Hand-over after the customer visit

The customer is a household-appliance brand with its own repair workshops. It wants a slim robot vacuum cleaner, dry cleaning only, for flats with low furniture. Its present robot gets stuck under beds and loses its way in the evening. They plan on 100,000 a year.

What they need:
- It passes under furniture with 95 mm clear and between chair legs 400 mm apart. It weighs at most 3.5 kg, since people carry it upstairs.
- It cleans at 0.25 m/s or more, crosses 12 mm door sills and never drives off a stair.
- It maps the home and finds its way in the dark too. Any light it sends out must be safe for children's eyes (class 1, IEC 60825-1).
- Suction is 2,500 Pa with the inlet closed. It holds a quarter litre of dirt.
- It runs 90 minutes on a charge in the standard mode, at 25 W on average. The system voltage is 14.4 V, as in their other cordless cleaners.
- It uses their existing dock: 20 V, 1.2 A, two sprung contacts 80 mm apart, 54 mm behind the robot's front edge, with an infrared beacon.
- The owner empties it and clears out wound hair without tools. The workshop changes the battery with one screwdriver.
- It must pass IEC 60335-2-2. Use is indoors, 5 to 40 °C, with hair, grit and carpet fluff.

They will pay 70 euros ex works, packed, without the dock.

For whoever designs it: we have presses for sheet metal and plastics, a toolroom, lathes, milling and gear cutting, wire forming, die casting, welding, painting and plating, and a board line. Our regular suppliers cover rubber, foam, extrusions, motors, cells, bearings, optics and fasteners.

## Design

I start with energy, because it is fixed. 25 W for 1.5 h is 37.5 Wh, or 2.6 Ah at 14.4 V. That is four 18650 cells in series. At 2.6 Ah each they would have nothing spare, but no pack is run quite flat, and each fades. So I take 3.5 Ah cells of the same size, at a higher price. I share out the 25 W: fan 9, roller 6.5, wheels 5, side brushes 2, room scanner 1.1, boards 1.4.

The other hard case is the sill. At 3.5 kg each drive wheel carries up to 17 N, and it has to climb 12 mm.

**A round body, and what sits where**

A round body can turn on the spot in a corner and drive out again. With the wheels on the centre line it needs no more width than its diameter, so I take 350 mm. A D-shape would sweep corners better, but its corners swing out between chair legs. Two side brushes do the corners instead; their soft tips reach 33 mm past the outline on the front diagonals.

For mapping, a camera fails in the dark, and wheel counts with a gyroscope drift. A spinning laser scanner has neither fault. It has to look over the lid, whose top is at 70.5 mm, so its lens sits at 74 mm under a cap that ends at 83.5 mm. The cap stands on four posts, each hiding about 11 degrees of view, which the robot fills in as it turns. A ring and pillars under the deck stop 0.15 mm above the scanner's base and its screws, so that a load on the turret goes past the spinning head. A flat motor turns the head at 300 rpm by a 4.5:1 round belt, and a slip ring carries power and data.

The bin could slide out of the tail. But 0.2 kg of dirt 130 mm behind the axle would move the centre of mass back by 8 mm, and I expect it only 10 mm ahead. So the bin sits in the middle, stepped over the roller, and lifts out under a hinged lid. The battery goes ahead of the roller as a block two cells by two, 37 mm high, under the main board. Four cells in a row would take twice the floor there.

**Sill, tyre and lid**

A big tyre climbs more easily, and the lid limits it. A 64 mm tyre, 2.5 mm of room and a 1.5 mm arch reach 68 mm, and the lid's underside is at 68.5. On a 12 mm edge the wheel's centre lies √(32² − 20²) = 25 mm behind the edge, so the wheel needs 17 N × 25 mm = 0.43 N m.

A brushed 385 motor through 12:42, 12:54 and 12:44 gives 57.75:1, and 0.5 N m at its peak with 0.9 per stage. A worm would be shorter, but it would waste the 5 W that the wheels have. 9,500 rpm over 57.75 is 165 rpm unloaded; I run at 88 rpm, which is 0.3 m/s. The last mesh carries 0.5 N m / 17.6 mm = 28 N on 5 mm of face, about 24 MPa at the pinion's root, which acetal takes for short peaks. From the robot's weight the inner bronze bush sees 17 × 23.6 / 11.6 = 35 N, or 1 MPa.

Fixed wheels would hang in the air once the belly rides on a sill. So each gear case is a swing arm, 58.4 mm long, that drops 20 degrees, or 20 mm. The motor lies on the pivot, and its leads hardly move. A tension spring pulls with 4 + 26.1 × 0.63 = 20 N on a 25.8 mm lever: 9 N at the wheel. The robot's own 14 N per wheel therefore holds the arms on their upper stops.

The pivot is behind the axle, so driving backward unfolds the arm. That starts at (14 − 9) N × 58 mm = 0.29 N m, and already at about 0.19 N m if the robot comes out at 2.7 kg, so the controller, still to be programmed, must limit reverse and braking to 0.15 N m.

At the nose a chin of about 27 degrees meets the sill first. Skids on the caster fork and on the roller's guard then lift what hangs below the belly.

**From the floor to the grille**

The roller is 156 mm long and 35 mm across, with rubber blades and bristle rows in a V. Its frame floats by 7 degrees on a pivot 40 mm ahead, so the roller rises 4.9 mm on carpet without lifting the robot. A 390 motor drives it at 5.8:1, giving 0.046 N m at 1,350 rpm. That motor has the same 2.3 mm shaft as the wheel motors, so one brass pinion serves all three.

A folded soft bellows joins the moving frame to the bin well. Air passes a flap, the bin, a pleated filter behind washable foam, and a duct to a bought brushless blower at the rear left. A brushed fan would be cheaper but would wear out at 30,000 rpm. Foam seals are squeezed by about 30% between stops, so screw torque does not set them.

**Touching things, and not falling**

The bumper gives 3.5 mm against a flat steel spring and presses a switch 53 degrees to either side. It is hooked only within 38 degrees of the nose, so it also yields sideways. It is no buffer: at 0.3 m/s the robot carries 0.14 J, and 5 N over 3.5 mm takes up 0.018 J. Infrared sensors behind the dark band must slow it first. Six sensors look down for stairs, four ahead of the axle and two near the tail, and a switch above each arm signals a dropped wheel.

**How 70 euros shapes it**

At this volume a mould costs little per piece, so I put the work into mouldings. The chassis is one piece with the wheel wells, the battery bay and the posts for boards and drives in it, and most parts drop in from above. Most walls are 1.8 to 3.2 mm with 0.7 degrees of draft; edges where mould halves close on each other lean 3 degrees. Chassis, top and bumper are flame-retardant PC-ABS, because the cells and the charger sit inside them. Arms and gear cases are glass-filled nylon, for stiff gear centres. Gears are moulded acetal, except for the motors' brass pinions. The windows are PC that passes infrared, and bin and lid are PC too. Foams are die-cut. Brushed motors drive everything except the fan.

**Leads, assembly and service**

The main board lies in the front half with its sockets round the edge. Harnesses run rearward between bin well and wheel housings, and the button's lead has a loop so that it can be plugged with the top held off.

Wheel arms, side gearboxes, roller unit, caster and scanner are built on the bench. The chassis takes floor parts and caster first, then arms, housings and springs, side drives, roller unit, bin well, duct, fan, scanner and boards. The top closes it with seven screws from below. Bumper and battery follow.

The owner lifts the bin out, and pulls the guard off to tilt the roller out of its square socket. The pack sits behind a cover with two screws.

**Check against the brief**

- Height and width: met, 83.5 mm of 95 over the turret and 350 mm of 400. When it turns between chair legs, only the soft brush tips reach further, and they bend.
- Mass: estimated at 3.1 kg, to be weighed.
- Speed: met on paper, 0.3 m/s against 0.25.
- 12 mm sill: to be tested. The torque is there, but the edge meets the tyre at 51 degrees, where plain friction would need a coefficient of 1.25. The tyre's lugs have to hook on; if they slip, they must become deeper than their 1.8 mm.
- Stairs: missed when it backs at a shallow angle along an edge, otherwise to be tested. With sensors only ahead of the axle, reversing would rely on the map and the drop switches. Those switches trip with a wheel already over the edge, and a falling robot can hurt someone, so two sensors sit about 145 mm behind the axle. If the robot backs along an edge at less than about 30 degrees to it, a wheel can still get there before them, and then only the map and the drop switches are left. That isn't enough: a further sensor is needed behind each wheel.
- Mapping in the dark: to be tested. The laser module is bought as class 1. For the infrared emitters eye safety isn't shown; their output has to be worked out.
- Suction: missed. The blower is rated at just 2,500 Pa, and any leak takes it below the target. Leaks at the seals are to be tested, and the blower must give more than 2,500 Pa, by as much as that test shows.
- Dirt: met, about 330 ml by my estimate, against 250.
- Voltage: met, 14.4 V.
- 25 W and 90 minutes: the time is met on paper with a new pack, but not shown with a worn one. 14.4 × 3.5 / 25 = 2.0 h with a new pack run flat, and 1.6 h once a fifth of that has faded; 2.6 Ah cells would give 1.5 h at best. The 1.6 h leave only 7% for the charge that stays in the cells, so cut-off and fading have to be settled with the cell supplier. Whether the robot keeps to 25 W is to be tested. With every drive at its rating, 54 W, it lasts about 55 minutes.
- Dock: met on position, 80 mm apart and 54 mm behind the front edge, and on supply: charging takes 16.8 V × 0.8 A = 13 W of its 24 W. The pads are 18 × 20 mm, so it may stop about 9 mm off. Homing is to be tested.
- Service: met for bin, roller and caster, which come out without tools, and for the pack, with one screwdriver. Missed for the side brushes: a screw holds each, so hair wound under a hub needs a screwdriver. The hub must snap onto its hexagon instead; its grip has to be tested on carpet.
- IEC 60335-2-2, 5 to 40 °C, and hair, grit and carpet fluff: to be tested.
- 70 euros: not costed. Parts, assembly and packing must be priced before release. Brushed motors, the shared pinion and the one-piece chassis serve it.

One weak spot remains. The caster carries only 30 N × 10 / 126 = 2.4 N, so with the lid open on a slope, or while its wheels climb a sill, the robot can rock back onto its tail. On the sill the wheels' reaction, 30 N × 25 mm, beats the 30 N × 10 mm that hold the nose down. Mass must move forward, or the tail needs a skid.

Not yet in the model that follows:
- Brushes that pull off by hand. They change mouldings, so they hold up release.
- The stronger blower. It holds up release until its size is known.
- The sensors behind the wheels, and the cure for rocking back. Release waits for both.

design.py (build123d, millimetres) builds the pieces and their assembly, and ends with product, the parts list, where each made piece names the folder of its shop programs. Its other words: bodies: what moves as one, the first standing still; joins: how the copies of a body hold; joints: a tree, each at 0 in the pose drawn; stops: copies that meet at the end of a range; couples: gears, screws, belts and cables; followers: pushed along until they touch; rolls: how it runs on the floor; springs: their two ends; cables: drawn only; order: each copy with the way it comes from, and how far; show: about six seconds of the product at work; along: threaded on before the wire is fixed; bends: pressed aside as the other moves; limbs: a latch, tab or flap that bends as part of its piece; yearly: how many are made in a year; spec: the ratings, loads, sizes and flows of such a product; drives: what moves each axis. Part 1 of 5:

FILE: design.py
"""Slim robot vacuum cleaner with a lidar turret. The nose points to -y; the drive wheels turn about x."""
import functools
import itertools
import math

from build123d import *


# Moulding and fastening
DRAFT, SHUT_OFF = 0.7, 3  # degrees: on walls, and on edges along which a mould's halves close on each other
WALL, CORNER = 1.8, 1  # inner mouldings and gear cases; the radius in the corners between their walls
SCAR_ROOM = 0.7  # left before the scar of a gate
BIG, SMALL, LONG = (2.9, 9.5), (2.2, 6.5), (2.9, 13)  # thread-forming screws: diameter, length
BIG_HEAD, SMALL_HEAD = (5.5, 2.4), (4.2, 1.8)  # diameter, height
HEAD_SINK, COVER_SINK, MOTOR_PAD = 1.4, 0.9, 0.4  # recesses for heads in the floor and the battery cover; pads under the heads of motor screws
PILOT = {BIG: 2.3, SMALL: 1.75}
CLEAR = {BIG: 3.2, SMALL: 2.5}
BOSS = {BIG: 5.8, SMALL: 4.6}
BOARD_T = 1.6

# Body
BODY_R = 175
BASE_Z, FLOOR_Z = 11, 14  # underside and top of the chassis floor
SEAM_Z = 20.3  # chassis to rear wall
NOSE_R, NOSE_Z, CHEEK_Z, NOSE_X = 163, 24, 60, 72  # the chassis' wall behind the bumper, low at the nose
RAMP_R, RAMP_Z, CHIN_R, CHIN_W = 155, 17.5, 166.5, 33
RIB_T, RIB_H = 1.7, 6
RIM_Z, RIM_R, RIM_CHAMFER_R, RIM_CHAMFER_Z = 71, 160, 170, 67
SHOULDER_R = 174.4  # the side wall where the chamfer starts
SHELL, FRONT_WALL = 2.5, 3.2  # outer walls; the bumper's, which takes the knocks
DECK_UNDER, DECK_Z, DECK_R, DECK_RIB_Z = 65.4, 68.3, 150.5, 61.5
MOAT_UNDER, MOAT_Z = 63.5, 65.8  # the groove between panels and rim
ARCH_Y = -15.5  # front edge of the deck's opening over the wheels
REAR_Y = -16  # front end of the rear wall
VENT_Z, VENT_PITCH, VENT_H, VENT_ROWS = 36, 3.4, 1.6, 7
VENT_Y, VENT_L, VENT_STEP, VENT_GROUPS = -4, 22, 26, 4
GRILLE_Z, GRILLE_H, GRILLE_ROWS, GRILLE_Y = 25.6, 2, 9, (100, 127)  # the exhaust's slots, behind on the left
FRAME_POSTS = [(s * x, y) for x, y in ((116, -66), (63, -140)) for s in (-1, 1)] + [(-130, 86), (112, 112), (0, 155)]
FRAME_SEAT_Z, FRAME_HEAD_Z = 55, 52.8
FRAME_BOSS, FRAME_PILOT, FRAME_SOCKET, FRAME_CLEAR = 6.2, 6.4, 7.2, 3.6  # the rearmost post locates the top frame and the chassis' lip clocks it; the other sockets leave room for shrinkage

# Top
PANEL_R, TOP_Z, PANEL_EDGE = 152, 70.5, 1.2
LID_UNDER, LID_Y, PANEL_Y = 68.5, 23.5, 24.3  # the seam lies between LID_Y and PANEL_Y
HINGE_X, HINGE_Y, HINGE_Z, HINGE_W, LID_OPEN = 143, 19.4, 66.3, 6, 100  # the open lid leans on the fixed panel's edge
HINGE_PIN_D, HINGE_PIN_L, LUG_W, LUG_PLAY, DOUBLER_W, PANEL_RELIEF = 2, 14, 3.6, 0.5, 38, 0.8
HINGE_BORE, HINGE_SEAT = 2.1, 1.94  # the pin runs in the lid's lugs and is tight in its block
HINGE_BUTT_Y, HINGE_SCREW_Y, HINGE_FOOT_Z, HINGE_BOSS_Z = 12, 5, 61, 63.2  # the block butts on the deck and is screwed under it
MAGNET_AT, MAGNET_Z = (0, -143), 64.7  # lid catch
PANEL_PEGS, PEG_HOLE, PEG_SLOT = [(-100, 60), (100, 60)], 3.2, 5.2  # the peg by the button stands in a hole, the other in a slot
TURRET_Y, TURRET_R, TURRET_Z, TURRET_SKIRT_Z = 68, 32, 83.5, 78.3
RECESS_R, TRIM_R, TRIM_T = 39, 28, 0.5
TURRET_SEAT_Z, HOOD_R, HOOD_GAP, PILLAR_GAP = 66.2, 24.3, 1.2, 0.15  # screw seats under the deck; the lidar's hood and the room round it; play under the deck's pillars
TURRET_POST_D, TURRET_POST_R, TURRET_ROOF = 5.4, 28.6, 2.3
TURRET_POSTS = [(TURRET_POST_R * c, TURRET_POST_R * s) for c, s in ((1, 0), (0, 1), (-1, 0), (0, -1))]
BUTTON_AT, BUTTON_R, BUTTON_TRAVEL = (50, 95), 9, 0.25
BUTTON_BOARD_Z, BUTTON_SCREWS, BUTTON_PLAY, BUTTON_FLAT = 58.4, [(-14, 0), (14, 0)], 0.3, BUTTON_R + 0.6

# Bumper
BUMP, END_GAP = 3.5, 4  # travel, and the gap at its ends
HOOK_ANGLE = 38  # the top frame hooks it only so far from the nose, so that a knock on a flank slides it across and back
STRIP_Z, BUMPER_Z = 18, 23
BAND_Z0, BAND_Z1, BAND_Y, BAND_RECESS_Y, BAND_R = 30, 58, -54, -48, 171.2
COLUMN_R, COLUMN_ANGLES = 170.2, (28, 53, 78)  # from the nose, both ways
STRIKER_X, STRIKER_Y = 40, -162.6  # ribs that the spring bears on
PADDLE_R, PADDLE_W, PADDLE_T = 166.3, 9, 1.7  # plates on the two middle columns, which press the switches
BUMP_SWITCH, BUMP_STOP_R = (158.4, -3.8, 33), 164.5  # radius, step aside and height of a switch; the stop beside it, 0.3 past its operating point
LUG_Y, CATCH_X, CATCH_W = -60, 158.7, 6.4  # rear edge of the chassis' side lugs, and the strip's catches behind them
LEAF_Y, LEAF_Z, LEAF_W, LEAF_T = -155.45, 39, 8, 0.3  # return spring
LEAF_FLAT, LEAF_ARM, LEAF_BEND, LEAF_R, LEAF_FREE = 8, 35.5, 12, 4, 5  # the arms reach past their ribs, and stay on them when the bumper floats aside

# Gears (module, teeth, profile shift)
PINION, WHEEL_1, PINION_2, WHEEL_2 = (0.6, 12, 0.3), (0.6, 42, -0.3), (0.6, 12, 0.3), (0.6, 54, -0.3)
PINION_3, WHEEL_3 = (0.8, 12, 0.3), (0.8, 44, -0.3)
ROLLER_WHEEL_1, ROLLER_PINION_2, ROLLER_WHEEL_2 = (0.6, 50, -0.3), (0.6, 26, 0), (0.6, 36, 0)
SIDE_PINION, SIDE_WHEEL, SIDE_OUTPUT = (0.5, 12, 0.3), (0.5, 36, -0.3), (0.5, 40, -0.3)
BACKLASH = 0.07  # off each tooth
PINION_L, SIDE_PINION_L, PINION_BORE, SMALL_BORE = 5, 4, 2.28, 2  # pressed on with the shaft's rear end on an anvil, so that no force passes the motor's bearings
KNURL, KNURL_Z = 0.02, 3  # the small motors' shafts are knurled, from so far past the can
BUSH_SEATS, BOND = (9.92, 7.93), 0.1  # press fits of the two bushes; play of the bonded bearings
PIN_D, PIN_L, PIN_SEAT, PIN_Z = 2, 14, 1.98, 0.9  # the gears' pins, tight in seats that shut them in at both ends
GEAR_1_Z, GEAR_2_Z, GEAR_3_Z = (3.8, 7.8, 12.6), (3, 8.4, 12.6), (2.15, 8, 8.45)  # faces of the gears, from the floor of their case
PINION_GATE_R, GEAR_3_GATE_R = 2.35, 6.6  # how far the gears' gates lie from their axes
ROLLER_GEAR_Z, SIDE_GEAR_Z, OUTPUT_Z = (2.9, 7.6, 11.6), (0, 3.5, 6.7), (19, 22.3, 27)
CASE_H = 12.8  # depth of the wheel and roller gear cases


def centres(a, b):
    return a[0] * (a[1] + b[1]) / 2


# Bought motors (can diameter, can length, boss diameter, boss height, shaft diameter, shaft length, screw pitch, screw thread)
MOTOR_385 = (27.7, 37.8, 10, 2, 2.3, 12, 16, 2.5)
MOTOR_390 = (27.7, 46.5, 10, 2, 2.3, 12, 16, 2.5)
MOTOR_500 = (32, 19.5, 6.4, 1.4, 2, 8, 17, 2)
MOTOR_300 = (24.4, 12.3, 6, 1.2, 2, 8, 17, 2)

# Drive wheels
TRACK, TYRE_R, TYRE_W, HUB_R, TYRE_LUGS, HUB_KEYS = 240, 32, 24, 26, 24, 6
TYRE_STRETCH, ARCH_GAP, ARCH_SIDE_GAP, ARCH_T = 0.3, 2.5, 1.2, 1.5
IDLER_1 = centres(PINION, WHEEL_1)
IDLER_2 = IDLER_1 + centres(PINION_2, WHEEL_2)
ARM = IDLER_2 + centres(PINION_3, WHEEL_3)  # pivot to axle
ARM_X, ARM_SWING = TRACK / 2 + TYRE_W / 2 + 1, 20
ARM_PIVOT_R, ARM_AXLE_R, SLEEVE_R, SLEEVE_L, STUB_R = 16.3, 20.8, 15.4, 29, 4
ARM_SCREWS = [(-10.5, 0), (ARM + 15.4, 15.4), (ARM + 15.4, -15.4)]
AXLE_D, AXLE_STUB_D, AXLE_FLAT = 5.97, 3.97, 2.1  # two flats, each so far from the axis at the end; they taper with the hub's draft, and bear from end to end
AXLE_END, AXLE_FLAT_END, AXLE_STEP, AXLE_TIP, AXLE_THREAD, AXLE_TAP = -19, -5, 8.3, 12.5, 2.5, 7.5
SPRING_X, SPRING_LEVER, SPRING_POST_Y, PEG_D = 138.2, 25.8, -21, 3.5
SPRING_OD, SPRING_WIRE, SPRING_COILS, SPRING_FREE, SPRING_TENSION = 5.6, 0.8, 60, 56.8, 4  # 0.63 N/mm; with its initial tension, 9 N at the wheel, and 6.5 N when it hangs
SPRING_L, SPRING_Z = ARM - SPRING_POST_Y + PEG_D, TYRE_R + SPRING_LEVER  # inside the hooks, over post and peg
WELL_X0, WELL_X1, WELL_Y0, WELL_Y1, WELL_T = 104.6, 152.2, -36.8, 78.6, 2
HOOD_Z, HOOD_REAR_Z = TYRE_R + ARM_AXLE_R, 50.5  # under the housing's roof
HOUSING_SCREWS = [(120, -41), (157.5, -5), (118, 83.6)]
DROP_SWITCH = (147.4, 41, HOOD_REAR_Z + 1.6)

# Caster
CASTER_Y, CASTER_R, CASTER_W, CASTER_TRAIL, CASTER_WELL_R = -132.5, 12, 14, 6.5, 21
CASTER_ROOF_Z, CASTER_BOSS_Z, CASTER_BORE, CASTER_SKID_Z = 33, 43, 2.93, 5
STEM_D, STEM_Z, STEM_L, STEM_GROOVE, STEM_GROOVE_D, STEM_GROOVE_W = 4, 26, 19.8, 17.1, 2.5, 1.2

# Side brushes
BRUSH_X, BRUSH_Y, BRUSH_R, TUFTS, TUFT_ANGLES, TUFT_Z = 106, -102, 61, 6, (-7, 25), 9
SIDE_IDLER_2 = centres(SIDE_PINION, SIDE_OUTPUT)
SIDE_IDLER_1 = SIDE_IDLER_2 + centres(SIDE_PINION, SIDE_WHEEL)
SIDE_MOTOR = SIDE_IDLER_1 + centres(SIDE_PINION, SIDE_WHEEL)
SIDE_PINS = [(SIDE_IDLER_1, 0), (SIDE_IDLER_2, 0)]
SIDE_TURN, SIDE_R, SIDE_Z, SIDE_TOP, SIDE_T = 25, 12.7, 17, 29.8, 1.6  # the case stands on bosses, clear of the ramp
SIDE_SCREWS, SIDE_MOUNTS = [(12, -14.3), (12, 14.3), (SIDE_MOTOR + 19.5, 0)], [(30, -14.8), (30, 14.8)]
SIDE_HEAD_Z, SIDE_BUSH_Z = 15.2, 12.9  # seats of the case's screws; lower end of its bush
HEX_AF, HEX_Z, HEX_TOP, BRUSH_Z, BRUSH_SEAT_Z = 5, 9.4, 12.6, 6.3, 8.2  # the hub's hexagon, its underside, and the seat of its sunk screw

# Roller
ROLLER_Y, ROLLER_Z, ROLLER_R, ROLLER_L, ROLLER_TWIST = -41, 17.8, 17.5, 156, 50
CORE_D, CORE_T, SLEEVE_T, CAP_R = 18, 1.8, 1.8, 12.1
FRAME_X, FRAME_R, FRAME_Z, FRAME_LIFT = 86, 20.5, 5.5, 7
APRON_Z, APRON_Y, MOUTH_Y, FOOT_STEP = 8.5, -25, -16.5, (-18, -11.5)  # the guard's raised front and the mouth's edge; y from the roller's axis
SKID_Y, SKID_Z, SKID_W = (-42, -17), 12, 3  # skids from inside the belly down to the guard, at 19 degrees
END_SCREWS, END_BOSS_L, END_PILOT_L = [(-13.7, 17.5), (21.4, -9.8)], 7, 5.7  # they hold end plate and gear case on the frame
FRAME_PIVOT, TRUNNION_D = (-40, 0.7), 5  # from the roller's axis
ROLLER_REACH, ROLLER_TURN = centres(PINION, ROLLER_WHEEL_1) + centres(ROLLER_PINION_2, ROLLER_WHEEL_2), 160.8
ROLLER_MOTOR = (ROLLER_REACH * math.cos(math.radians(ROLLER_TURN)), ROLLER_REACH * math.sin(math.radians(ROLLER_TURN)))
ROLLER_IDLER = (ROLLER_MOTOR[0] / 2, ROLLER_MOTOR[1] / 2)
ROLLER_SCREWS = [(14.7, 3), (-38, 25.4), (-31, -7.4)]
SADDLES_X, SADDLE_SCREW = (-90.6, 104.8), 8
SQUARE, SQUARE_IN, ROLLER_TILT = 6, 4, 8.6  # the square that drives it, its depth in the socket, and the angle at which the roller comes out
BLOCK_W, GUARD_Z, LATCH_X, LATCH_H, ROLLER_PLAY, FRAME_GATE_X = 12, 3.5, 62, 6.5, 0.3, 73
THROAT_W, THROAT_H = 64, 11.4

# Bin and air path
BIN_X, BIN_Y0, BIN_Y1, BIN_FOOT_Y, BIN_SHELF_Z, BIN_Z, BIN_T = 99, -62, 19.3, -13, 48.2, 64.8, 1.8
BIN_SLOPE, INLET_RISE = 19, 2.5  # y + z on the sloping face; the inlet lies so far up it from the throat, toward where the frame floats
BIN_PLAY, BIN_WELL_Z, BIN_GATE = 0.4, 60.8, (0, 3)
BIN_LATCH_X, BIN_LATCH_Y, BIN_LATCH_Z, BIN_LATCH_W = 92, -16, 53, 14
BIN_LATCH_T, BIN_BARB, THUMB_Z, THUMB_FLARE, THUMB_ROOM = 1.4, 1, 44.5, 5.2, 20
GASKET_T, GASKET_GAP, GASKET_W = 2, 1.4, 3.2  # foam gaskets: free, squeezed, and the least width
BIN_COVER_Z = BIN_Z + GASKET_GAP
BIN_WELL_SCREWS = [(-110, -52), (110, -52), (-94, 28.5), (94, 28.5)]
FILTER_X, FILTER_Z, FILTER_W, FILTER_H, FILTER_DEEP, FILTER_FOLDS = -9, 39, 150, 28, 9, 50  # 0.023 m2 of paper
DUCT_Y, DUCT_Z, DUCT_R, DUCT_SCREWS = 22.5, 30, 22, [(-10, 37.5), (56, 37.5), (-84, 100)]
DUCT_X0, DUCT_X1, DUCT_FOOT_Z = FILTER_X - FILTER_W / 2 - 4, FILTER_X + FILTER_W / 2 + 4, FLOOR_Z + GASKET_GAP
FAN_AT, FAN_Z, FAN_R, FAN_INLET_R = (-58, 116), 32, 37, 12
FAN_EARS = [(43 * math.cos(math.radians(a)), 43 * math.sin(math.radians(a))) for a in (60, 165, -45)]
FAN_H, FAN_TURN, FAN_OUTLET, OUTLET_W, FAN_WALL = 17, -20, (-42, -26), 22, 1.6  # the volute's height; the way that its outlet faces, and the outlet's middle
EXHAUST_W, EXHAUST_H, EXHAUST_FLARE, EXHAUST_SLEEVE, EXHAUST_T, EXHAUST_GAP = 36, 30, 9, 4.5, 1.6, 0.5

# Soft pieces (length, width, corner radius, thickness)
BATTERY_PAD, INLET_FLAP, EXHAUST_FOAM = (56, 30, 2, 2), (THROAT_W + 6, 19, 2, 0.5), (EXHAUST_W + 0.6, EXHAUST_H + 0.6, 2, 5)
PREFILTER = (FILTER_W + 0.6, FILTER_H + 0.6, 1.5, 3)
FILTER_SEAL, SEAL_W, FAN_SEAL = (FILTER_W + 6, FILTER_H + 6, 4.5, 5), 5, (2 * FAN_INLET_R + 2, 2 * DUCT_R - 4, 3)

# Lidar
LIDAR_Z, LIDAR_MOTOR_Y, LIDAR_R, BELT_Z, BELT_D = 53, 50, 33.3, 59, 2
DRUM_R, PULLEY_R, PULLEY_RIM_R, PULLEY_Z, PULLEY_H, GROOVE_W = 26, 5, 6.8, 56.7, 4.6, 2.5
LIDAR_WALL_Z, ANGLE_TEETH, TOOTH_W, INDEX_W = BELT_Z + 3, 15, 4, 2
LIDAR_EARS = [(-27, -26), (27, -26), (28, 30), (0, 69)]
OPTICS_Z, OPTICS_SCREWS, LENS_Z, LENS_X, LASER_X = 66.5, [(0, 16), (0, -16)], 74, 7, -9

# Electrics
BAY_X0, BAY_X1, BAY_Y0, BAY_Y1, BAY_Z = -52, 24, -105.2, -67.2, 52.4
BAY_Y, BAY_NOTCH_Z, BAY_TAB = (BAY_Y0 + BAY_Y1) / 2, BAY_Z - 9, 11
BAY_SCREWS = [(BAY_X0 - 7, BAY_Y), (BAY_X1 + 7, BAY_Y)]
PACK_X, PACK_L, PACK_W = -17.7, 68, 37
COUPLING_Y, COUPLING_Z, COUPLING_L = BAY_Y1 - 7.5, 26, 16  # where the pack plugs in
MAIN_Z, MAIN_SCREWS = 57, [(-70, -78), (60, -98), (-25, -116), (25, -116)]
MAIN_OUTLINE = [(-92, -69), (-92, -118), (-74, -136), (74, -136), (92, -118), (92, -69)]
MAIN_SOCKETS = {  # x, y of the mouth, and the way that it faces
    "left wheel": (-92, -79.5, 180), "tail": (-92, -88, 180), "fan": (-92, -96.5, 180), "lidar": (-92, -109.5, 180), "left side": (-86, -124, 225), "left brush": (-79, -131, 225),
    "left front": (-48, -136, 270), "front board": (-32, -136, 270), "dock": (-15, -136, 270), "battery": (17, -136, 270), "roller": (33, -136, 270), "right front": (48, -136, 270),
    "right brush": (79, -131, 315), "right side": (86, -124, 315), "main switch": (92, -108, 0), "top": (92, -96, 0), "right wheel": (92, -79.5, 0),
}
SOCKET_Z, LANE_X = 2.3, 102.9  # a plug's leads above its board; the harnesses' way between bin well and wheel housings
FRONT_SOCKET, CLIFF_SOCKET, BUTTON_SOCKET = (-12, -142, 90), (0, 5.5, 90), (4, -14, 270)
FRONT_Z, FRONT_SCREWS, FRONT_R, FRONT_X, FRONT_Y = 46, [(-28, -151), (28, -151)], 163, 52, -142
RANGE_ANGLES, BEACON_X, FRONT_BLIND_R, FRONT_BLIND_T = (-17, 6, 17), 4.8, 156, 2  # the infrared pairs, from the nose; the dock's two receivers; the blinds between them
CLIFFS = [(-40, -141, 0), (40, -141, 0), (-138, -58, -67), (138, -58, 67), (-55, 144.8, 0), (40, 146, 180)]  # x, y, turn; the last two guard the tail, and the left one's socket faces the wall, since the fan's duct is in front of it
CLIFF_Z, CLIFF_SCREWS, CLIFF_L, CLIFF_W = 21, [(-12, 0), (12, 0)], 16, 10
CLIFF_PANE_Z, CLIFF_STEP_Z, BLIND_T = BASE_Z + 1.5, FLOOR_Z + 0.8, 1.5
FERRITE, FERRITE_AT = (5, 12, 8), (40, -130.5, 31)  # bore, diameter, length; on the front harnesses
WALL_SENSOR = (127, -80, 38)
BIN_SWITCH, BIN_SWITCH_TURN, SWITCH_PITCH, SWITCH_T = (82, 25.1, 18), -5, 6.5, 5.8  # turned, so that the lever's hinge stays out of the bin's way
LEVER_HINGE, LEVER_REST, LEVER_PRESSED, LEVER_TRAVEL = (-5.4, 5.3), 12.5, 10, 10.5  # from the holes the tip stands 7.8 when free, 6.4 as it trips, 5.9 pressed and 5.8 at its stop
PAD_X, PAD_Y, PAD_W, PAD_L, PAD_T, PAD_TAB_W, PAD_TAB_H = 40, -121, 18, 20, 0.5, 4.8, 10.5  # the tabs take 4.8 x 0.5 push-on terminals
SPEAKER_AT, SPEAKER_Z, ROCKER_AT, ROCKER_Z = (62, 130), 15.2, (72, 92), 16.5


# Sketches and features that the pieces share
ON_BASE = (Align.CENTER, Align.CENTER, Align.MIN)
CUT, KEEP = Mode.SUBTRACT, Mode.INTERSECT
ORIGIN = [(0, 0)]
SLOPE, LEAN = math.tan(math.radians(DRAFT)), math.tan(math.radians(SHUT_OFF))


def polar(r, angle):
    return r * math.cos(math.radians(angle)), r * math.sin(math.radians(angle))


def both_sides(points):
    return [(s * x, y) for s in (-1, 1) for x, y in points]


def carried(place, points):
    """Where points of a module lie on the plan."""
    return [tuple((place * Pos(x, y)).position)[:2] for x, y in points]


def rect(x0, x1, y0, y1, r=0):
    with BuildSketch() as sketch:
        with Locations(((x0 + x1) / 2, (y0 + y1) / 2)):
            RectangleRounded(abs(x1 - x0), abs(y1 - y0), r) if r else Rectangle(abs(x1 - x0), abs(y1 - y0))
    return sketch.sketch


def poly(*corners):
    """Corners are (x, y) or (x, y, radius)."""
    points = [corner[:2] for corner in corners]
    twice_area = sum(a[0] * b[1] - a[1] * b[0] for a, b in zip(points, points[1:] + points[:1]))
    with BuildSketch() as sketch:
        Polygon(*(points if twice_area > 0 else points[::-1]), align=None)
        for x, y, *r in corners:
            if r:
                fillet(sketch.vertices().sort_by_distance((x, y, 0))[0], *r)
    return sketch.sketch


def hull(*circles):
    """The outline drawn tight round circles (x, y, r), given anticlockwise."""
    pairs = list(zip(circles, circles[1:] + circles[:1]))
    ways = [math.degrees(math.atan2(b[1] - a[1], b[0] - a[0]) - math.acos((a[2] - b[2]) / math.dist(a[:2], b[:2]))) for a, b in pairs]
    on = lambda c, way: Vector(c[:2]) + Vector(polar(c[2], way))
    with BuildSketch() as sketch:
        with BuildLine():
            for (a, b), way, after in zip(pairs, ways, ways[1:] + ways[:1]):
                Line(on(a, way), on(b, way))
                ThreePointArc(on(b, way), on(b, way + (after - way) % 360 / 2), on(b, after))
        make_face()
    return sketch.sketch


def prism(sketch, z0, z1, draft=DRAFT, on=Plane.XY):
    """The sketch at z0, drawn out to z1 and narrowing by the draft on its way."""
    face = sketch.faces()[0]
    face, way = face if face.normal_at().Z > 0 else -face, Vector(0, 0, abs(z1 - z0))
    solid = Solid.extrude_taper(face, way, draft) if draft else Solid.extrude(face, way)
    return (solid if z1 > z0 else solid.mirror(Plane.XY)).moved(on.location * Pos(0, 0, z0))


def revolved(profile):
    """The profile (r, z) turned about z."""
    return Solid.revolve(poly(*profile).face().moved(Plane.XZ.location), 360, Axis.Z)


def is_sharp(solid, edge):
    normals = [face.normal_at(edge @ 0.5) for face in solid.faces() if edge in face.edges()]
    return normals[0].get_angle(normals[-1]) > 10


def rounded(solid, r, *open_at):
    """Rounds a solid's sharp edges, but for those of its open faces, which lie at these heights."""
    solid = solid.solid()
    return solid.fillet(r, [edge for edge in solid.edges() if is_sharp(solid, edge) and all(abs((edge @ 0.5).Z - z) > 0.01 for z in open_at)])


def level_edges(part, z):
    return [edge for edge in part.edges() if all(abs((edge @ t).Z - z) < 0.01 for t in (0, 0.5, 1))]


def pad(sketch, z0, z1, draft=DRAFT, mode=Mode.ADD, at=ORIGIN, on=Plane.XY):
    solid = prism(sketch, z0, z1, draft, on)
    with Locations(*at):
        add(solid, mode=mode)


def pocket(sketch, z0, z1, draft=DRAFT, at=ORIGIN, on=Plane.XY):
    pad(sketch, z0, z1, draft, CUT, at, on)


def turned(profile, mode=Mode.ADD, at=ORIGIN):
    solid = revolved(profile)
    with Locations(*at):
        add(solid, mode=mode)


def post(d, root, tip, at=ORIGIN, draft=DRAFT, mode=Mode.ADD):
    """A round boss, d across at its tip and wider by the draft at its root."""
    turned([(0, root), (d / 2 + abs(tip - root) * math.tan(math.radians(draft)), root), (d / 2, tip), (0, tip)], mode, at)


def hole(d, mouth, end, at=ORIGIN, draft=0, lead=0):
    """A hole, d across at its end, with a lead-in chamfer at its mouth."""
    r, way = d / 2 + abs(end - mouth) * math.tan(math.radians(draft)), math.copysign(lead, end - mouth)
    turned([(0, mouth), *[(r + lead, mouth)] * bool(lead), (r, mouth + way), (d / 2, end), (0, end)], CUT, at)


def pilot(screw, mouth, end, at):
    hole(PILOT[screw], mouth, end, at, lead=0.3)


def cut_sheet(outline, thickness):
    with BuildPart() as sheet:
        pad(poly(*outline), 0, thickness, 0)
    return sheet.part


def soft_sheet(length, width, r, thickness):
    with BuildPart() as sheet:
        pad(rect(-length / 2, length / 2, -width / 2, width / 2, r), 0, thickness, 0)
    return sheet.part


def ribs(root, tip, along_x, along_y):
    """Straight ribs, (x0, x1, y) and (x, y0, y1)."""
    t = RIB_T / 2
    add([prism(rect(x0 - t, x1 + t, y - t, y + t), root, tip) for x0, x1, y in along_x] + [prism(rect(x - t, x + t, y0 - t, y1 + t), root, tip) for x, y0, y1 in along_y])


def ring_wall(x0, x1, y0, y1, r, t, z0, z1):
    """A closed wall that is rounded into the floor, with these outer sizes and thickness t at its top."""
    more = (z1 - z0) * SLOPE
    wall = prism(rect(x0 - more, x1 + more, y0 - more, y1 + more, r), z0, z1) + prism(rect(x0 - t, x1 + t, y0 - t, y1 + t, r + t), z0, FLOOR_Z, 0)
    root = wall.faces().filter_by_position(Axis.Z, FLOOR_Z - 0.01, FLOOR_Z + 0.01)[0].inner_wires()[0]
    return wall.fillet(CORNER, root.edges()) - prism(rect(x0 + t, x1 - t, y0 + t, y1 - t, r - t), z1, z0)


def across(r, y, z, x0, x1):
    """A cylinder along x."""
    return Solid.make_cylinder(r, abs(x1 - x0), Plane((min(x0, x1), y, z), z_dir=(1, 0, 0)))


def gear_outline(gear, gap_on_x):
    """Involute teeth of 20 degrees. Pinions have a tooth on the x axis and wheels a gap, so that a train in line meshes."""
    m, teeth, shift = gear
    r, pressure = m * teeth / 2, math.radians(20)
    base, tip, root = r * math.cos(pressure), r + m * (1 + shift), r - m * (1.25 - shift)
    involute = lambda a: math.tan(a) - a
    thick = m * (math.pi / 2 + 2 * shift * math.tan(pressure)) - BACKLASH
    half = lambda at: math.degrees(thick / 2 / r + involute(pressure) - involute(math.acos(min(base / at, 1))))
    flank = [root, (max(root, base) + tip) / 2, tip]
    edges, step = [], 360 / teeth
    for middle in (step * (k + gap_on_x / 2) for k in range(teeth)):
        up, down = [polar(a, middle - half(a)) for a in flank], [polar(a, middle + half(a)) for a in flank[::-1]]
        edges += [Edge.make_three_point_arc(*up), Edge.make_line(up[-1], down[0]), Edge.make_three_point_arc(*down),
                  Edge.make_line(down[-1], polar(root, middle + step - half(root)))]
    return Face(Wire(edges))


def teeth(gear, z0, z1, gap_on_x):
    pad(gear_outline(gear, gap_on_x), z0, z1, 0)


def web(gear, hub_r, face, floor):
    """Cores a moulded wheel out between its hub and its rim."""
    rim, lean = gear[0] * (gear[1] / 2 - 1.25 + gear[2]) - 1.7, 0.15
    turned([(hub_r, face), (rim, face), (rim - lean, floor), (hub_r + lean, floor)], CUT)


def side_place(side):
    """A side brush's gearbox: origin on the brush's axis, x toward the motor."""
    return Location((side * BRUSH_X, BRUSH_Y, 0), (0, 0, 180 + SIDE_TURN if side > 0 else -SIDE_TURN))


CLIFF_PLACES = [Location((x, y, 0), (0, 0, turn)) for x, y, turn in CLIFFS]
COLUMN_PLACES = [Rot(0, 0, s * a - 90) for s in (-1, 1) for a in COLUMN_ANGLES]
FRONT_BLIND_PLACES = [Rot(0, 0, angle - 90) for angle in (0, *RANGE_ANGLES)]
BUMP_PLACES = [Rot(0, 0, s * COLUMN_ANGLES[1] - 90) for s in (-1, 1)]
TURRET, FAN = Pos(0, TURRET_Y), Pos(*FAN_AT)
BIN_SWITCH_PLACE = Location((*BIN_SWITCH[:2], 0), (0, 0, BIN_SWITCH_TURN))
PIVOT_Y, PIVOT_Z = ROLLER_Y + FRAME_PIVOT[0], ROLLER_Z + FRAME_PIVOT[1]
THROAT_Y, THROAT_Z = ROLLER_Y + polar(FRAME_R, 45)[0], ROLLER_Z + polar(FRAME_R, 45)[1]
FRAME_STOP_Z = (Pos(0, PIVOT_Y, PIVOT_Z) * Rot(FRAME_LIFT, 0, 0) * Pos(0, FRAME_R * math.tan(math.radians(22.5)) - FRAME_PIVOT[0], FRAME_R - FRAME_PIVOT[1])).position.Z
BELLOWS_H = (BIN_SLOPE - THROAT_Y - THROAT_Z) / math.sqrt(2)
INLET_Y = THROAT_Y + (BELLOWS_H - INLET_RISE) / math.sqrt(2)


# The outside
def ahead_of(y):
    """All that lies ahead of a wall's end, which leans back by the draft from the seam upward."""
    return prism(poly((-300, -50), (y - (50 + SEAM_Z) * SLOPE, -50), (y + (150 - SEAM_Z) * SLOPE, 150), (-300, 150)), -300, 300, 0, Plane.YZ)


def slot_rows(first_z, height, rows, groups):
    """Slots through the rear wall; they flare outward for draft."""
    rings = [revolved([(BODY_R - 4, z + 0.1), (BODY_R + 1, z - 0.1), (BODY_R + 1, z + height + 0.1), (BODY_R - 4, z + height - 0.1)]) for z in (first_z + k * VENT_PITCH for k in range(rows))]
    return [slot for row in rings for outline in groups for slot in (row & prism(outline, 0, RIM_Z, 0)).solids()]


def vent_slots():
    """Air slots in both flanks, and the exhaust's grille."""
    flanks = [rect(-200, 200, y, y + VENT_L) for y in (VENT_Y + k * VENT_STEP for k in range(VENT_GROUPS))]
    return slot_rows(VENT_Z, VENT_H, VENT_ROWS, flanks) + slot_rows(GRILLE_Z, GRILLE_H, GRILLE_ROWS, [rect(-200, 0, *GRILLE_Y)])


def end_wall_edge(z):
    """The inner edge of the webs that close the rear wall's ends; the mould parts along it"""
    return NOSE_R + 1 + (MOAT_UNDER - z) * LEAN, z


def make_top_frame():
    inner = BODY_R - SHELL
    deck = [(0, DECK_UNDER), (0, DECK_Z), (DECK_R, DECK_Z), (DECK_R + 0.3, MOAT_Z)]
    under = [(DECK_R - 2, MOAT_UNDER), (DECK_R - 2.3, DECK_UNDER)]
    rim = [(RIM_R - 1, MOAT_Z), (RIM_R - 0.7, RIM_Z - 0.6), (RIM_R, RIM_Z), (RIM_CHAMFER_R, RIM_Z), (SHOULDER_R, RIM_CHAMFER_Z), (BODY_R, SEAM_Z)]
    lining = [(inner, SEAM_Z), (SHOULDER_R - SHELL, RIM_CHAMFER_Z - 1.1), (RIM_CHAMFER_R - 1, RIM_Z - SHELL), (RIM_R + 1.6, RIM_Z - SHELL), (RIM_R + 1.3, MOAT_UNDER)]
    ledge = [(NOSE_R + 0.3, MOAT_Z), (NOSE_R + 0.4, MOAT_UNDER)]  # the bumper slides on it
    hook = [(RIM_R + 1.9, MOAT_Z), (RIM_R + 2, DECK_Z), (NOSE_R + 0.2, DECK_Z), ledge[0]]
    hinges, board, pillars = both_sides([(HINGE_X, HINGE_SCREW_Y)]), carried(Pos(*BUTTON_AT), BUTTON_SCREWS), carried(TURRET, LIDAR_EARS[:3])
    with BuildPart() as frame:
        turned(deck + rim + lining + under)
        add(revolved([end_wall_edge(BUMPER_Z), (inner + 1, BUMPER_Z), (inner + 0.5, RIM_CHAMFER_Z), (RIM_CHAMFER_R, RIM_Z - 1), (RIM_R + 1, RIM_Z - 1),
                      (RIM_R + 1, MOAT_UNDER), end_wall_edge(MOAT_UNDER)]) & prism(rect(-200, 200, REAR_Y - 2, REAR_Y + 3), RIM_Z, SEAM_Z))  # closes the wall's ends
        add(ahead_of(REAR_Y), mode=CUT)
        add(revolved(deck + ledge + under) & ahead_of(REAR_Y))
        add(revolved(hook) & prism(poly((0, 0), *[polar(300, s * HOOK_ANGLE - 90) for s in (-1, 1)]), MOAT_Z, RIM_Z, 0))
        # under the deck: a skirt round the bin, ribs and screw bosses
        skirt = BIN_X + BIN_PLAY + 0.3
        pad(rect(-skirt - WALL, skirt + WALL, BIN_Y0 - 0.7 - WALL, ARCH_Y, 4), DECK_UNDER, BIN_WELL_Z + 0.2)
        for s in (-1, 1):
            ribs(DECK_UNDER, DECK_RIB_Z, [(*sorted((s * x0, s * x1)), y) for x0, x1, y in ((40, 136, 48), (40, 130, 64), (74, 112, 90), (40, 84, 118))],
                 [(s * 40, 32, 64), (s * 74, 32, 118), (s * 100, 32, 104), (s * 40, 118, 138)])
        post(FRAME_BOSS, DECK_UNDER, FRAME_SEAT_Z, FRAME_POSTS)
        pilot(BIG, FRAME_SEAT_Z, MOAT_UNDER + 0.3, FRAME_POSTS)
        post(BOSS[SMALL], DECK_UNDER, BUTTON_BOARD_Z + BOARD_T, board)
        pilot(SMALL, BUTTON_BOARD_Z + BOARD_T, DECK_UNDER, board)
        post(BOSS[SMALL], DECK_UNDER, HINGE_BOSS_Z, hinges)
        pilot(SMALL, HINGE_BOSS_Z, DECK_Z, hinges)
        # a load on the turret goes past the spinning head: by a ring onto the lidar's wall, and by pillars onto the screws in the chassis' posts
        turned([(TURRET_R, DECK_UNDER), (TURRET_R + 0.1, LIDAR_WALL_Z + PILLAR_GAP), (TURRET_R + 1.8, LIDAR_WALL_Z + PILLAR_GAP), (TURRET_R + 1.9, DECK_UNDER)], at=[(0, TURRET_Y)])
        post(4.2, DECK_UNDER, LIDAR_Z + WALL + BIG_HEAD[1] + PILLAR_GAP, pillars)
        post(9.4, DECK_UNDER, MAGNET_Z - 4.6, [MAGNET_AT])
        post(12.8, DECK_UNDER, MAGNET_Z - 1.5, [MAGNET_AT])
        hole(9.6, DECK_Z, MAGNET_Z + 0.1, [MAGNET_AT], 2)
        hole(6.05, MAGNET_Z + 0.1, MAGNET_Z - 3, [MAGNET_AT])
        # openings for the bin, the wheels' crowns, the lid's tail and its lugs
        pocket(rect(-skirt, skirt, BIN_Y0 - 0.7, 20, 3), DECK_Z, BIN_WELL_Z)
        pocket(rect(-HINGE_X + HINGE_W / 2, HINGE_X - HINGE_W / 2, ARCH_Y, PANEL_Y + 1), DECK_Z + 1, MOAT_UNDER - 3, 0)
        pocket(rect(-PANEL_R + 0.7, PANEL_R - 0.7, HINGE_BUTT_Y, PANEL_Y + 1), DECK_Z + 1, MOAT_UNDER - 3, 0)
        hole(2 * (HOOD_R + HOOD_GAP), DECK_Z, DECK_UNDER, [(0, TURRET_Y)])
        hole(2 * TURRET_R, DECK_UNDER, TURRET_SEAT_Z, [(0, TURRET_Y)], 10)
        hole(CLEAR[BIG], DECK_Z, DECK_UNDER, carried(TURRET, TURRET_POSTS))
        hole(2 * BUTTON_R + 2.6, DECK_Z, DECK_UNDER, [BUTTON_AT])
        hole(PEG_HOLE, DECK_Z, DECK_UNDER, PANEL_PEGS[1:], lead=0.3)
        for z, grow, draft in ((DECK_UNDER, 0, 0), (DECK_Z - 0.3, 0.3, 45)):  # the slot and its lead-in
            pocket(hull(*[(s * (PEG_SLOT - PEG_HOLE) / 2, 0, PEG_HOLE / 2 + grow) for s in (-1, 1)]), DECK_Z, z, draft, PANEL_PEGS[:1])
        add(vent_slots(), mode=CUT)
    return frame.part


def make_fixed_panel():
    with BuildPart() as panel:
        post(2 * PANEL_R, DECK_Z, TOP_Z, draft=0)
        pad(rect(-200, 200, PANEL_Y, 200), DECK_Z, TOP_Z, 0, KEEP)
        fillet(panel.edges().group_by(Axis.Z)[-1], PANEL_EDGE - 0.4)
        pocket(poly((PANEL_Y, DECK_Z), (PANEL_Y + PANEL_RELIEF, DECK_Z), (PANEL_Y, DECK_Z + PANEL_RELIEF)), -200, 200, 0, on=Plane.YZ)  # room for the lid's tail
        turned([(0, TOP_Z), (RECESS_R, TOP_Z), (RECESS_R - 4, DECK_Z + PANEL_RELIEF), (RECESS_R - 4, DECK_Z), (0, DECK_Z)], CUT, [(0, TURRET_Y)])
        hole(2 * BUTTON_R + 0.5, TOP_Z, DECK_Z, [BUTTON_AT], lead=0.5)
        post(3, DECK_Z, DECK_UNDER, PANEL_PEGS, 0)
    return panel.part


LID_LUGS = both_sides([(HINGE_X + s * ((HINGE_W + LUG_W) / 2 + LUG_PLAY), 0) for s in (-1, 1)])


def make_lid():
    with BuildPart() as lid:
        post(2 * PANEL_R, LID_UNDER, TOP_Z, draft=0)
        pad(rect(-200, 200, -200, LID_Y), LID_UNDER, TOP_Z, 0, KEEP)
        fillet(lid.edges().group_by(Axis.Z)[-1], PANEL_EDGE)
        # hinge lugs, rests and the magnet's cup
        pad(poly((HINGE_Y - 3, LID_UNDER), (HINGE_Y - 2.3, HINGE_Z - 1.3), (HINGE_Y - 1.2, HINGE_Z - 2.4), (HINGE_Y + 1.2, HINGE_Z - 2.4), (HINGE_Y + 2.4, HINGE_Z - 1.2), (HINGE_Y + 3, LID_UNDER)),
            -LUG_W / 2, LUG_W / 2, 0, at=LID_LUGS, on=Plane.YZ)
        doubler = poly((2, LID_UNDER), (13, LID_UNDER - 1), (LID_Y, LID_UNDER - 1), (LID_Y, LID_UNDER))  # thicker where the open lid leans on the panel
        pad(doubler, -DOUBLER_W / 2, DOUBLER_W / 2, 0, at=both_sides([(HINGE_X - (HINGE_W + DOUBLER_W) / 2 - LUG_PLAY, 0)]), on=Plane.YZ)
        add([across(HINGE_BORE / 2, HINGE_Y, HINGE_Z, s * (HINGE_X - 8), s * (HINGE_X + 8)) for s in (-1, 1)], mode=CUT)
        post(6, LID_UNDER, DECK_Z, both_sides([(60, -125)]), 0)
        post(8.6, LID_UNDER, MAGNET_Z + 0.4, [MAGNET_AT], 2)
        hole(6.05, MAGNET_Z + 0.4, MAGNET_Z + 3.4, [MAGNET_AT])
    return lid.part


def make_hinge_block():
    """The fixed half of a lid hinge; x points to the rear, y up and z along the pin"""
    knuckle, w = DECK_Z - HINGE_Z, HINGE_W / 2
    with BuildPart() as block:
        pad(hull((HINGE_Y, HINGE_Z, knuckle), (HINGE_BUTT_Y, HINGE_Z, knuckle), (HINGE_BUTT_Y, HINGE_FOOT_Z + knuckle, knuckle), (HINGE_Y - 4, HINGE_FOOT_Z + knuckle, knuckle)), -w, w, 0)
        pad(rect(HINGE_SCREW_Y - 3.2, HINGE_BUTT_Y, HINGE_FOOT_Z, DECK_Z), -w, w, 0)
        pocket(rect(0, HINGE_BUTT_Y, HINGE_BOSS_Z, RIM_Z), -w, w, 0)
        for face in (-w, w):
            hole(3.2, face, 0, [(HINGE_BUTT_Y + 3.1, (HINGE_FOOT_Z + DECK_Z) / 2)], 1)  # coring
            hole(HINGE_SEAT, face, 0, [(HINGE_Y, HINGE_Z)], lead=0.15)
        add(Solid.make_cylinder(CLEAR[SMALL] / 2, 4, Plane((HINGE_SCREW_Y, HINGE_FOOT_Z - 1, 0), z_dir=(0, 1, 0))), mode=CUT)
    return block.part


def make_turret_cap():
    with BuildPart() as cap:
        turned([(0, TURRET_Z - TRIM_T), (TRIM_R + 0.2, TURRET_Z - TRIM_T), (TRIM_R + 0.3, TURRET_Z), (TURRET_R - 1.8, TURRET_Z), (TURRET_R - 0.2, TURRET_Z - 1.5),
                (TURRET_R, TURRET_SKIRT_Z), (TURRET_R - 2, TURRET_SKIRT_Z), (TURRET_R - 2.4, TURRET_Z - TURRET_ROOF), (0, TURRET_Z - TURRET_ROOF)])
        post(TURRET_POST_D, TURRET_Z - TURRET_ROOF, DECK_Z, TURRET_POSTS, 1.5)
        hole(PILOT[BIG] - 0.15, DECK_Z, TURRET_Z - TURRET_ROOF - 1, TURRET_POSTS, DRAFT, 0.3)
    return cap.part


def make_trim_disc():
    with BuildPart() as disc:
        Cylinder(TRIM_R, TRIM_T, align=ON_BASE)
    return disc.part


def make_button():
    tip, flange = BUTTON_BOARD_Z + BOARD_T + 5, DECK_Z - BUTTON_PLAY
    with BuildPart() as button:
        turned([(0, TOP_Z + 0.3), (BUTTON_R - 0.6, TOP_Z + 0.3), (BUTTON_R - 0.05, TOP_Z - 0.2), (BUTTON_R, flange), (BUTTON_R + 1.1, flange), (BUTTON_R + 1.1, flange - 1.3),
                (BUTTON_R - 1.4, flange - 1.3), (BUTTON_R - 1.6, TOP_Z - 1.4), (1.4, TOP_Z - 1.4), (1.3, tip), (0, tip)])
        pocket(rect(BUTTON_FLAT, 2 * BUTTON_R, -BUTTON_R, BUTTON_R), flange, flange - 1.3, 0)  # a flat on the flange for the gate
    return button.part


def band(less, inner, outer, end):
    """The sensor band between two radii, less a gap all round. Its long edges flare outward for draft."""
    flare = lambda r: (r - BODY_R) * 0.15 - less
    strip = revolved([(inner, BAND_Z0 - flare(inner)), (outer, BAND_Z0 - flare(outer)), (outer, BAND_Z1 + flare(outer)), (inner, BAND_Z1 + flare(inner))])
    return strip & prism(rect(-220, end - less, BAND_Z0 - 0.5 + less, BAND_Z1 + 0.5 - less, 12), -200, 200, 0, Plane.YZ)


def bumper_side():
    """All that lies ahead of the bumper's ends. In the rim they lean forward by 0.3, where the mould's halves close on each other"""
    y = REAR_Y - END_GAP + (MOAT_Z - SEAM_Z) * SLOPE
    return prism(poly((-300, 0), (y - MOAT_Z * SLOPE, 0), (y, MOAT_Z), (y - (150 - MOAT_Z) * LEAN, 150), (-300, 150)), -300, 300, 0, Plane.YZ)


def make_bumper():
    inner, lip = BODY_R - FRONT_WALL, RIM_Z - 2.4
    with BuildPart() as bumper:
        turned([(BODY_R, BUMPER_Z), (SHOULDER_R, RIM_CHAMFER_Z), (RIM_CHAMFER_R, RIM_Z), (RIM_R + 0.8, RIM_Z), (RIM_R + 0.1, RIM_Z - 0.7), (RIM_R, MOAT_Z), (RIM_R + 1.85, MOAT_Z),
                (RIM_R + 1.95, lip), (RIM_CHAMFER_R - 1, lip), (SHOULDER_R - FRONT_WALL, RIM_CHAMFER_Z - 1.1), (inner, BUMPER_Z)])
        add(bumper_side(), mode=KEEP)
        # screw columns, which also back the band, the spring's two ribs and the switches' two paddles
        column = prism(rect(COLUMN_R - 2.9, inner + 3, -2.4, 2.4, 1.5), lip + 0.5, BUMPER_Z, 0.5)
        strikers = [prism(rect(x - 1.4, x + 1.4, -174, STRIKER_Y + 0.2), lip + 0.5, BUMPER_Z, 0.5) for x in (-STRIKER_X, STRIKER_X)]
        blind = prism(rect(COLUMN_R - 2.9, inner + 3, -1.6, 1.6), lip + 0.5, BUMPER_Z, 0.5)  # keeps a range receiver from seeing its emitter mirrored in the band
        paddle = prism(rect(PADDLE_R, PADDLE_R + PADDLE_T + 0.7, -PADDLE_W / 2, PADDLE_W / 2), lip + 0.5, BUMPER_Z, 0.5)
        within = revolved([(0, BUMPER_Z), (inner + 1, BUMPER_Z), (inner + 0.5, RIM_CHAMFER_Z - 0.5), (RIM_CHAMFER_R - 1, RIM_Z - 1), (0, RIM_Z - 1)])
        add([rib & within for rib in strikers + [shape.moved(place) for shape, places in ((column, COLUMN_PLACES), (paddle, BUMP_PLACES), (blind, FRONT_BLIND_PLACES)) for place in places]])
        pilot(SMALL, BUMPER_Z, BAND_Z0 - 1, [place * Pos(COLUMN_R, 0) for place in COLUMN_PLACES])
        add(band(0, BAND_R, BODY_R + 2, BAND_Y), mode=CUT)
        add(band(0, BODY_R - 1.2, BODY_R + 2, BAND_RECESS_Y), mode=CUT)
    return bumper.part


def make_sensor_band():
    with BuildPart() as window:
        add(band(0.15, BAND_R + 0.03, SHOULDER_R, BAND_Y))
    return window.part

def make_bumper_strip():
    inner, top, screws = BODY_R - SHELL, STRIP_Z + 2, [place * Pos(COLUMN_R, 0) for place in COLUMN_PLACES]
    with BuildPart() as strip:
        turned([(BODY_R - 0.5, BUMPER_Z), (BODY_R - 0.05, BUMPER_Z - 0.5), (BODY_R, top), (BODY_R - 2, STRIP_Z), (NOSE_R + 4, STRIP_Z), (NOSE_R + 4, top), (inner, top), (inner + 0.1, BUMPER_Z)])
        add(ahead_of(REAR_Y - END_GAP), mode=KEEP)
        post(6.2, top, BUMPER_Z, screws)
        hole(4.5, STRIP_Z, BUMPER_Z - WALL, screws, 1)
        hole(CLEAR[SMALL], BUMPER_Z - WALL, BUMPER_Z, screws)
        # catches behind the chassis' lugs, which reach in to the strip's inner edge
        pad(rect(-CATCH_W / 2, CATCH_W / 2, LUG_Y + 0.05, LUG_Y + 2.5), top, BUMPER_Z - 0.5, 0, at=both_sides([(CATCH_X, 0)]))
        hole(2 * (NOSE_R + 4), BUMPER_Z, top, draft=DRAFT)
    return strip.part


# The chassis
def screw_posts(screw, top, at):
    """Posts for screws from above. The thick ones are cored from below up to just under their pilot holes; the tall ones stand on a wider foot."""
    floor, core = top - screw[1], 5.4 if top > 40 else 2.9
    post(BOSS[screw] - 0.2, FLOOR_Z, top, at, 0.6)
    if screw == BIG:
        post(core + 2.9, FLOOR_Z, floor + 0.4, at, 0.6)
        hole(core, BASE_Z, floor - 1.2, at, 0.6)
    hole(PILOT[screw] - (top - floor) * SLOPE, top, floor + 0.6, at, DRAFT, 0.3)  # drafted, with the pilot's size at half its depth


def bay_room():
    more = (BAY_Z - BASE_Z) * SLOPE
    rib = prism(rect(PACK_X + PACK_L / 2 + 0.3, BAY_X1 + 2, BAY_Y - 1, BAY_Y + 1), BAY_Z, FLOOR_Z + 6, 0.5)  # the pack's end stop
    knee = BAY_X1 + (BAY_Z - BAY_NOTCH_Z) * SLOPE  # beside the notch the end wall leans in, where the mould's halves close on each other
    lean = through_rear(poly((knee + 5 * LEAN, BAY_NOTCH_Z - 5), (BAY_X1 + 2, BAY_NOTCH_Z - 5), (BAY_X1 + 2, BAY_NOTCH_Z + 10), (knee - 10 * LEAN, BAY_NOTCH_Z + 10)), BAY_Y0 - 2, BAY_Y1 + 2)
    return rounded(prism(rect(BAY_X0 - more, BAY_X1 + more, BAY_Y0 - more, BAY_Y1 + more, 1.6), BASE_Z, BAY_Z), CORNER, BASE_Z) - lean - rib


def switch_pins(place, z):
    """The two pins that carry a microswitch."""
    post(1.95, z, z + 4.5, carried(place, [(-SWITCH_PITCH / 2, 0), (SWITCH_PITCH / 2, 0)]), 0)


def bump_seat(side, place):
    """A notch in the wall, and two ribs under a bumper switch; the rear one stands out as the stop for the bumper's paddle."""
    r, aside, z = BUMP_SWITCH
    front, rear = (side * (aside + s * SWITCH_PITCH / 2) for s in (-1, 1))
    pocket(rect(r, NOSE_R + 2, side * aside - 7.5, side * aside + 7.5), CHEEK_Z, z, 1, [place])
    for y in (front, rear):
        pad(rect(r - 2, NOSE_R - 1.5, y - 1.4, y + 1.4), RAMP_Z - 0.8, z, 0.5, at=[place])
        pad(rect(r - 2, r, y - 1.4, y + 1.4), FLOOR_Z, RAMP_Z - 0.8, 0, at=[place])
    pad(rect(NOSE_R - 1.5, BUMP_STOP_R + 0.1, rear - 1.4, rear + 1.4), SEAM_Z, z, 0.5, at=[place])
    switch_pins(place * Location((r, side * aside, 0), (0, 0, 90)), z)
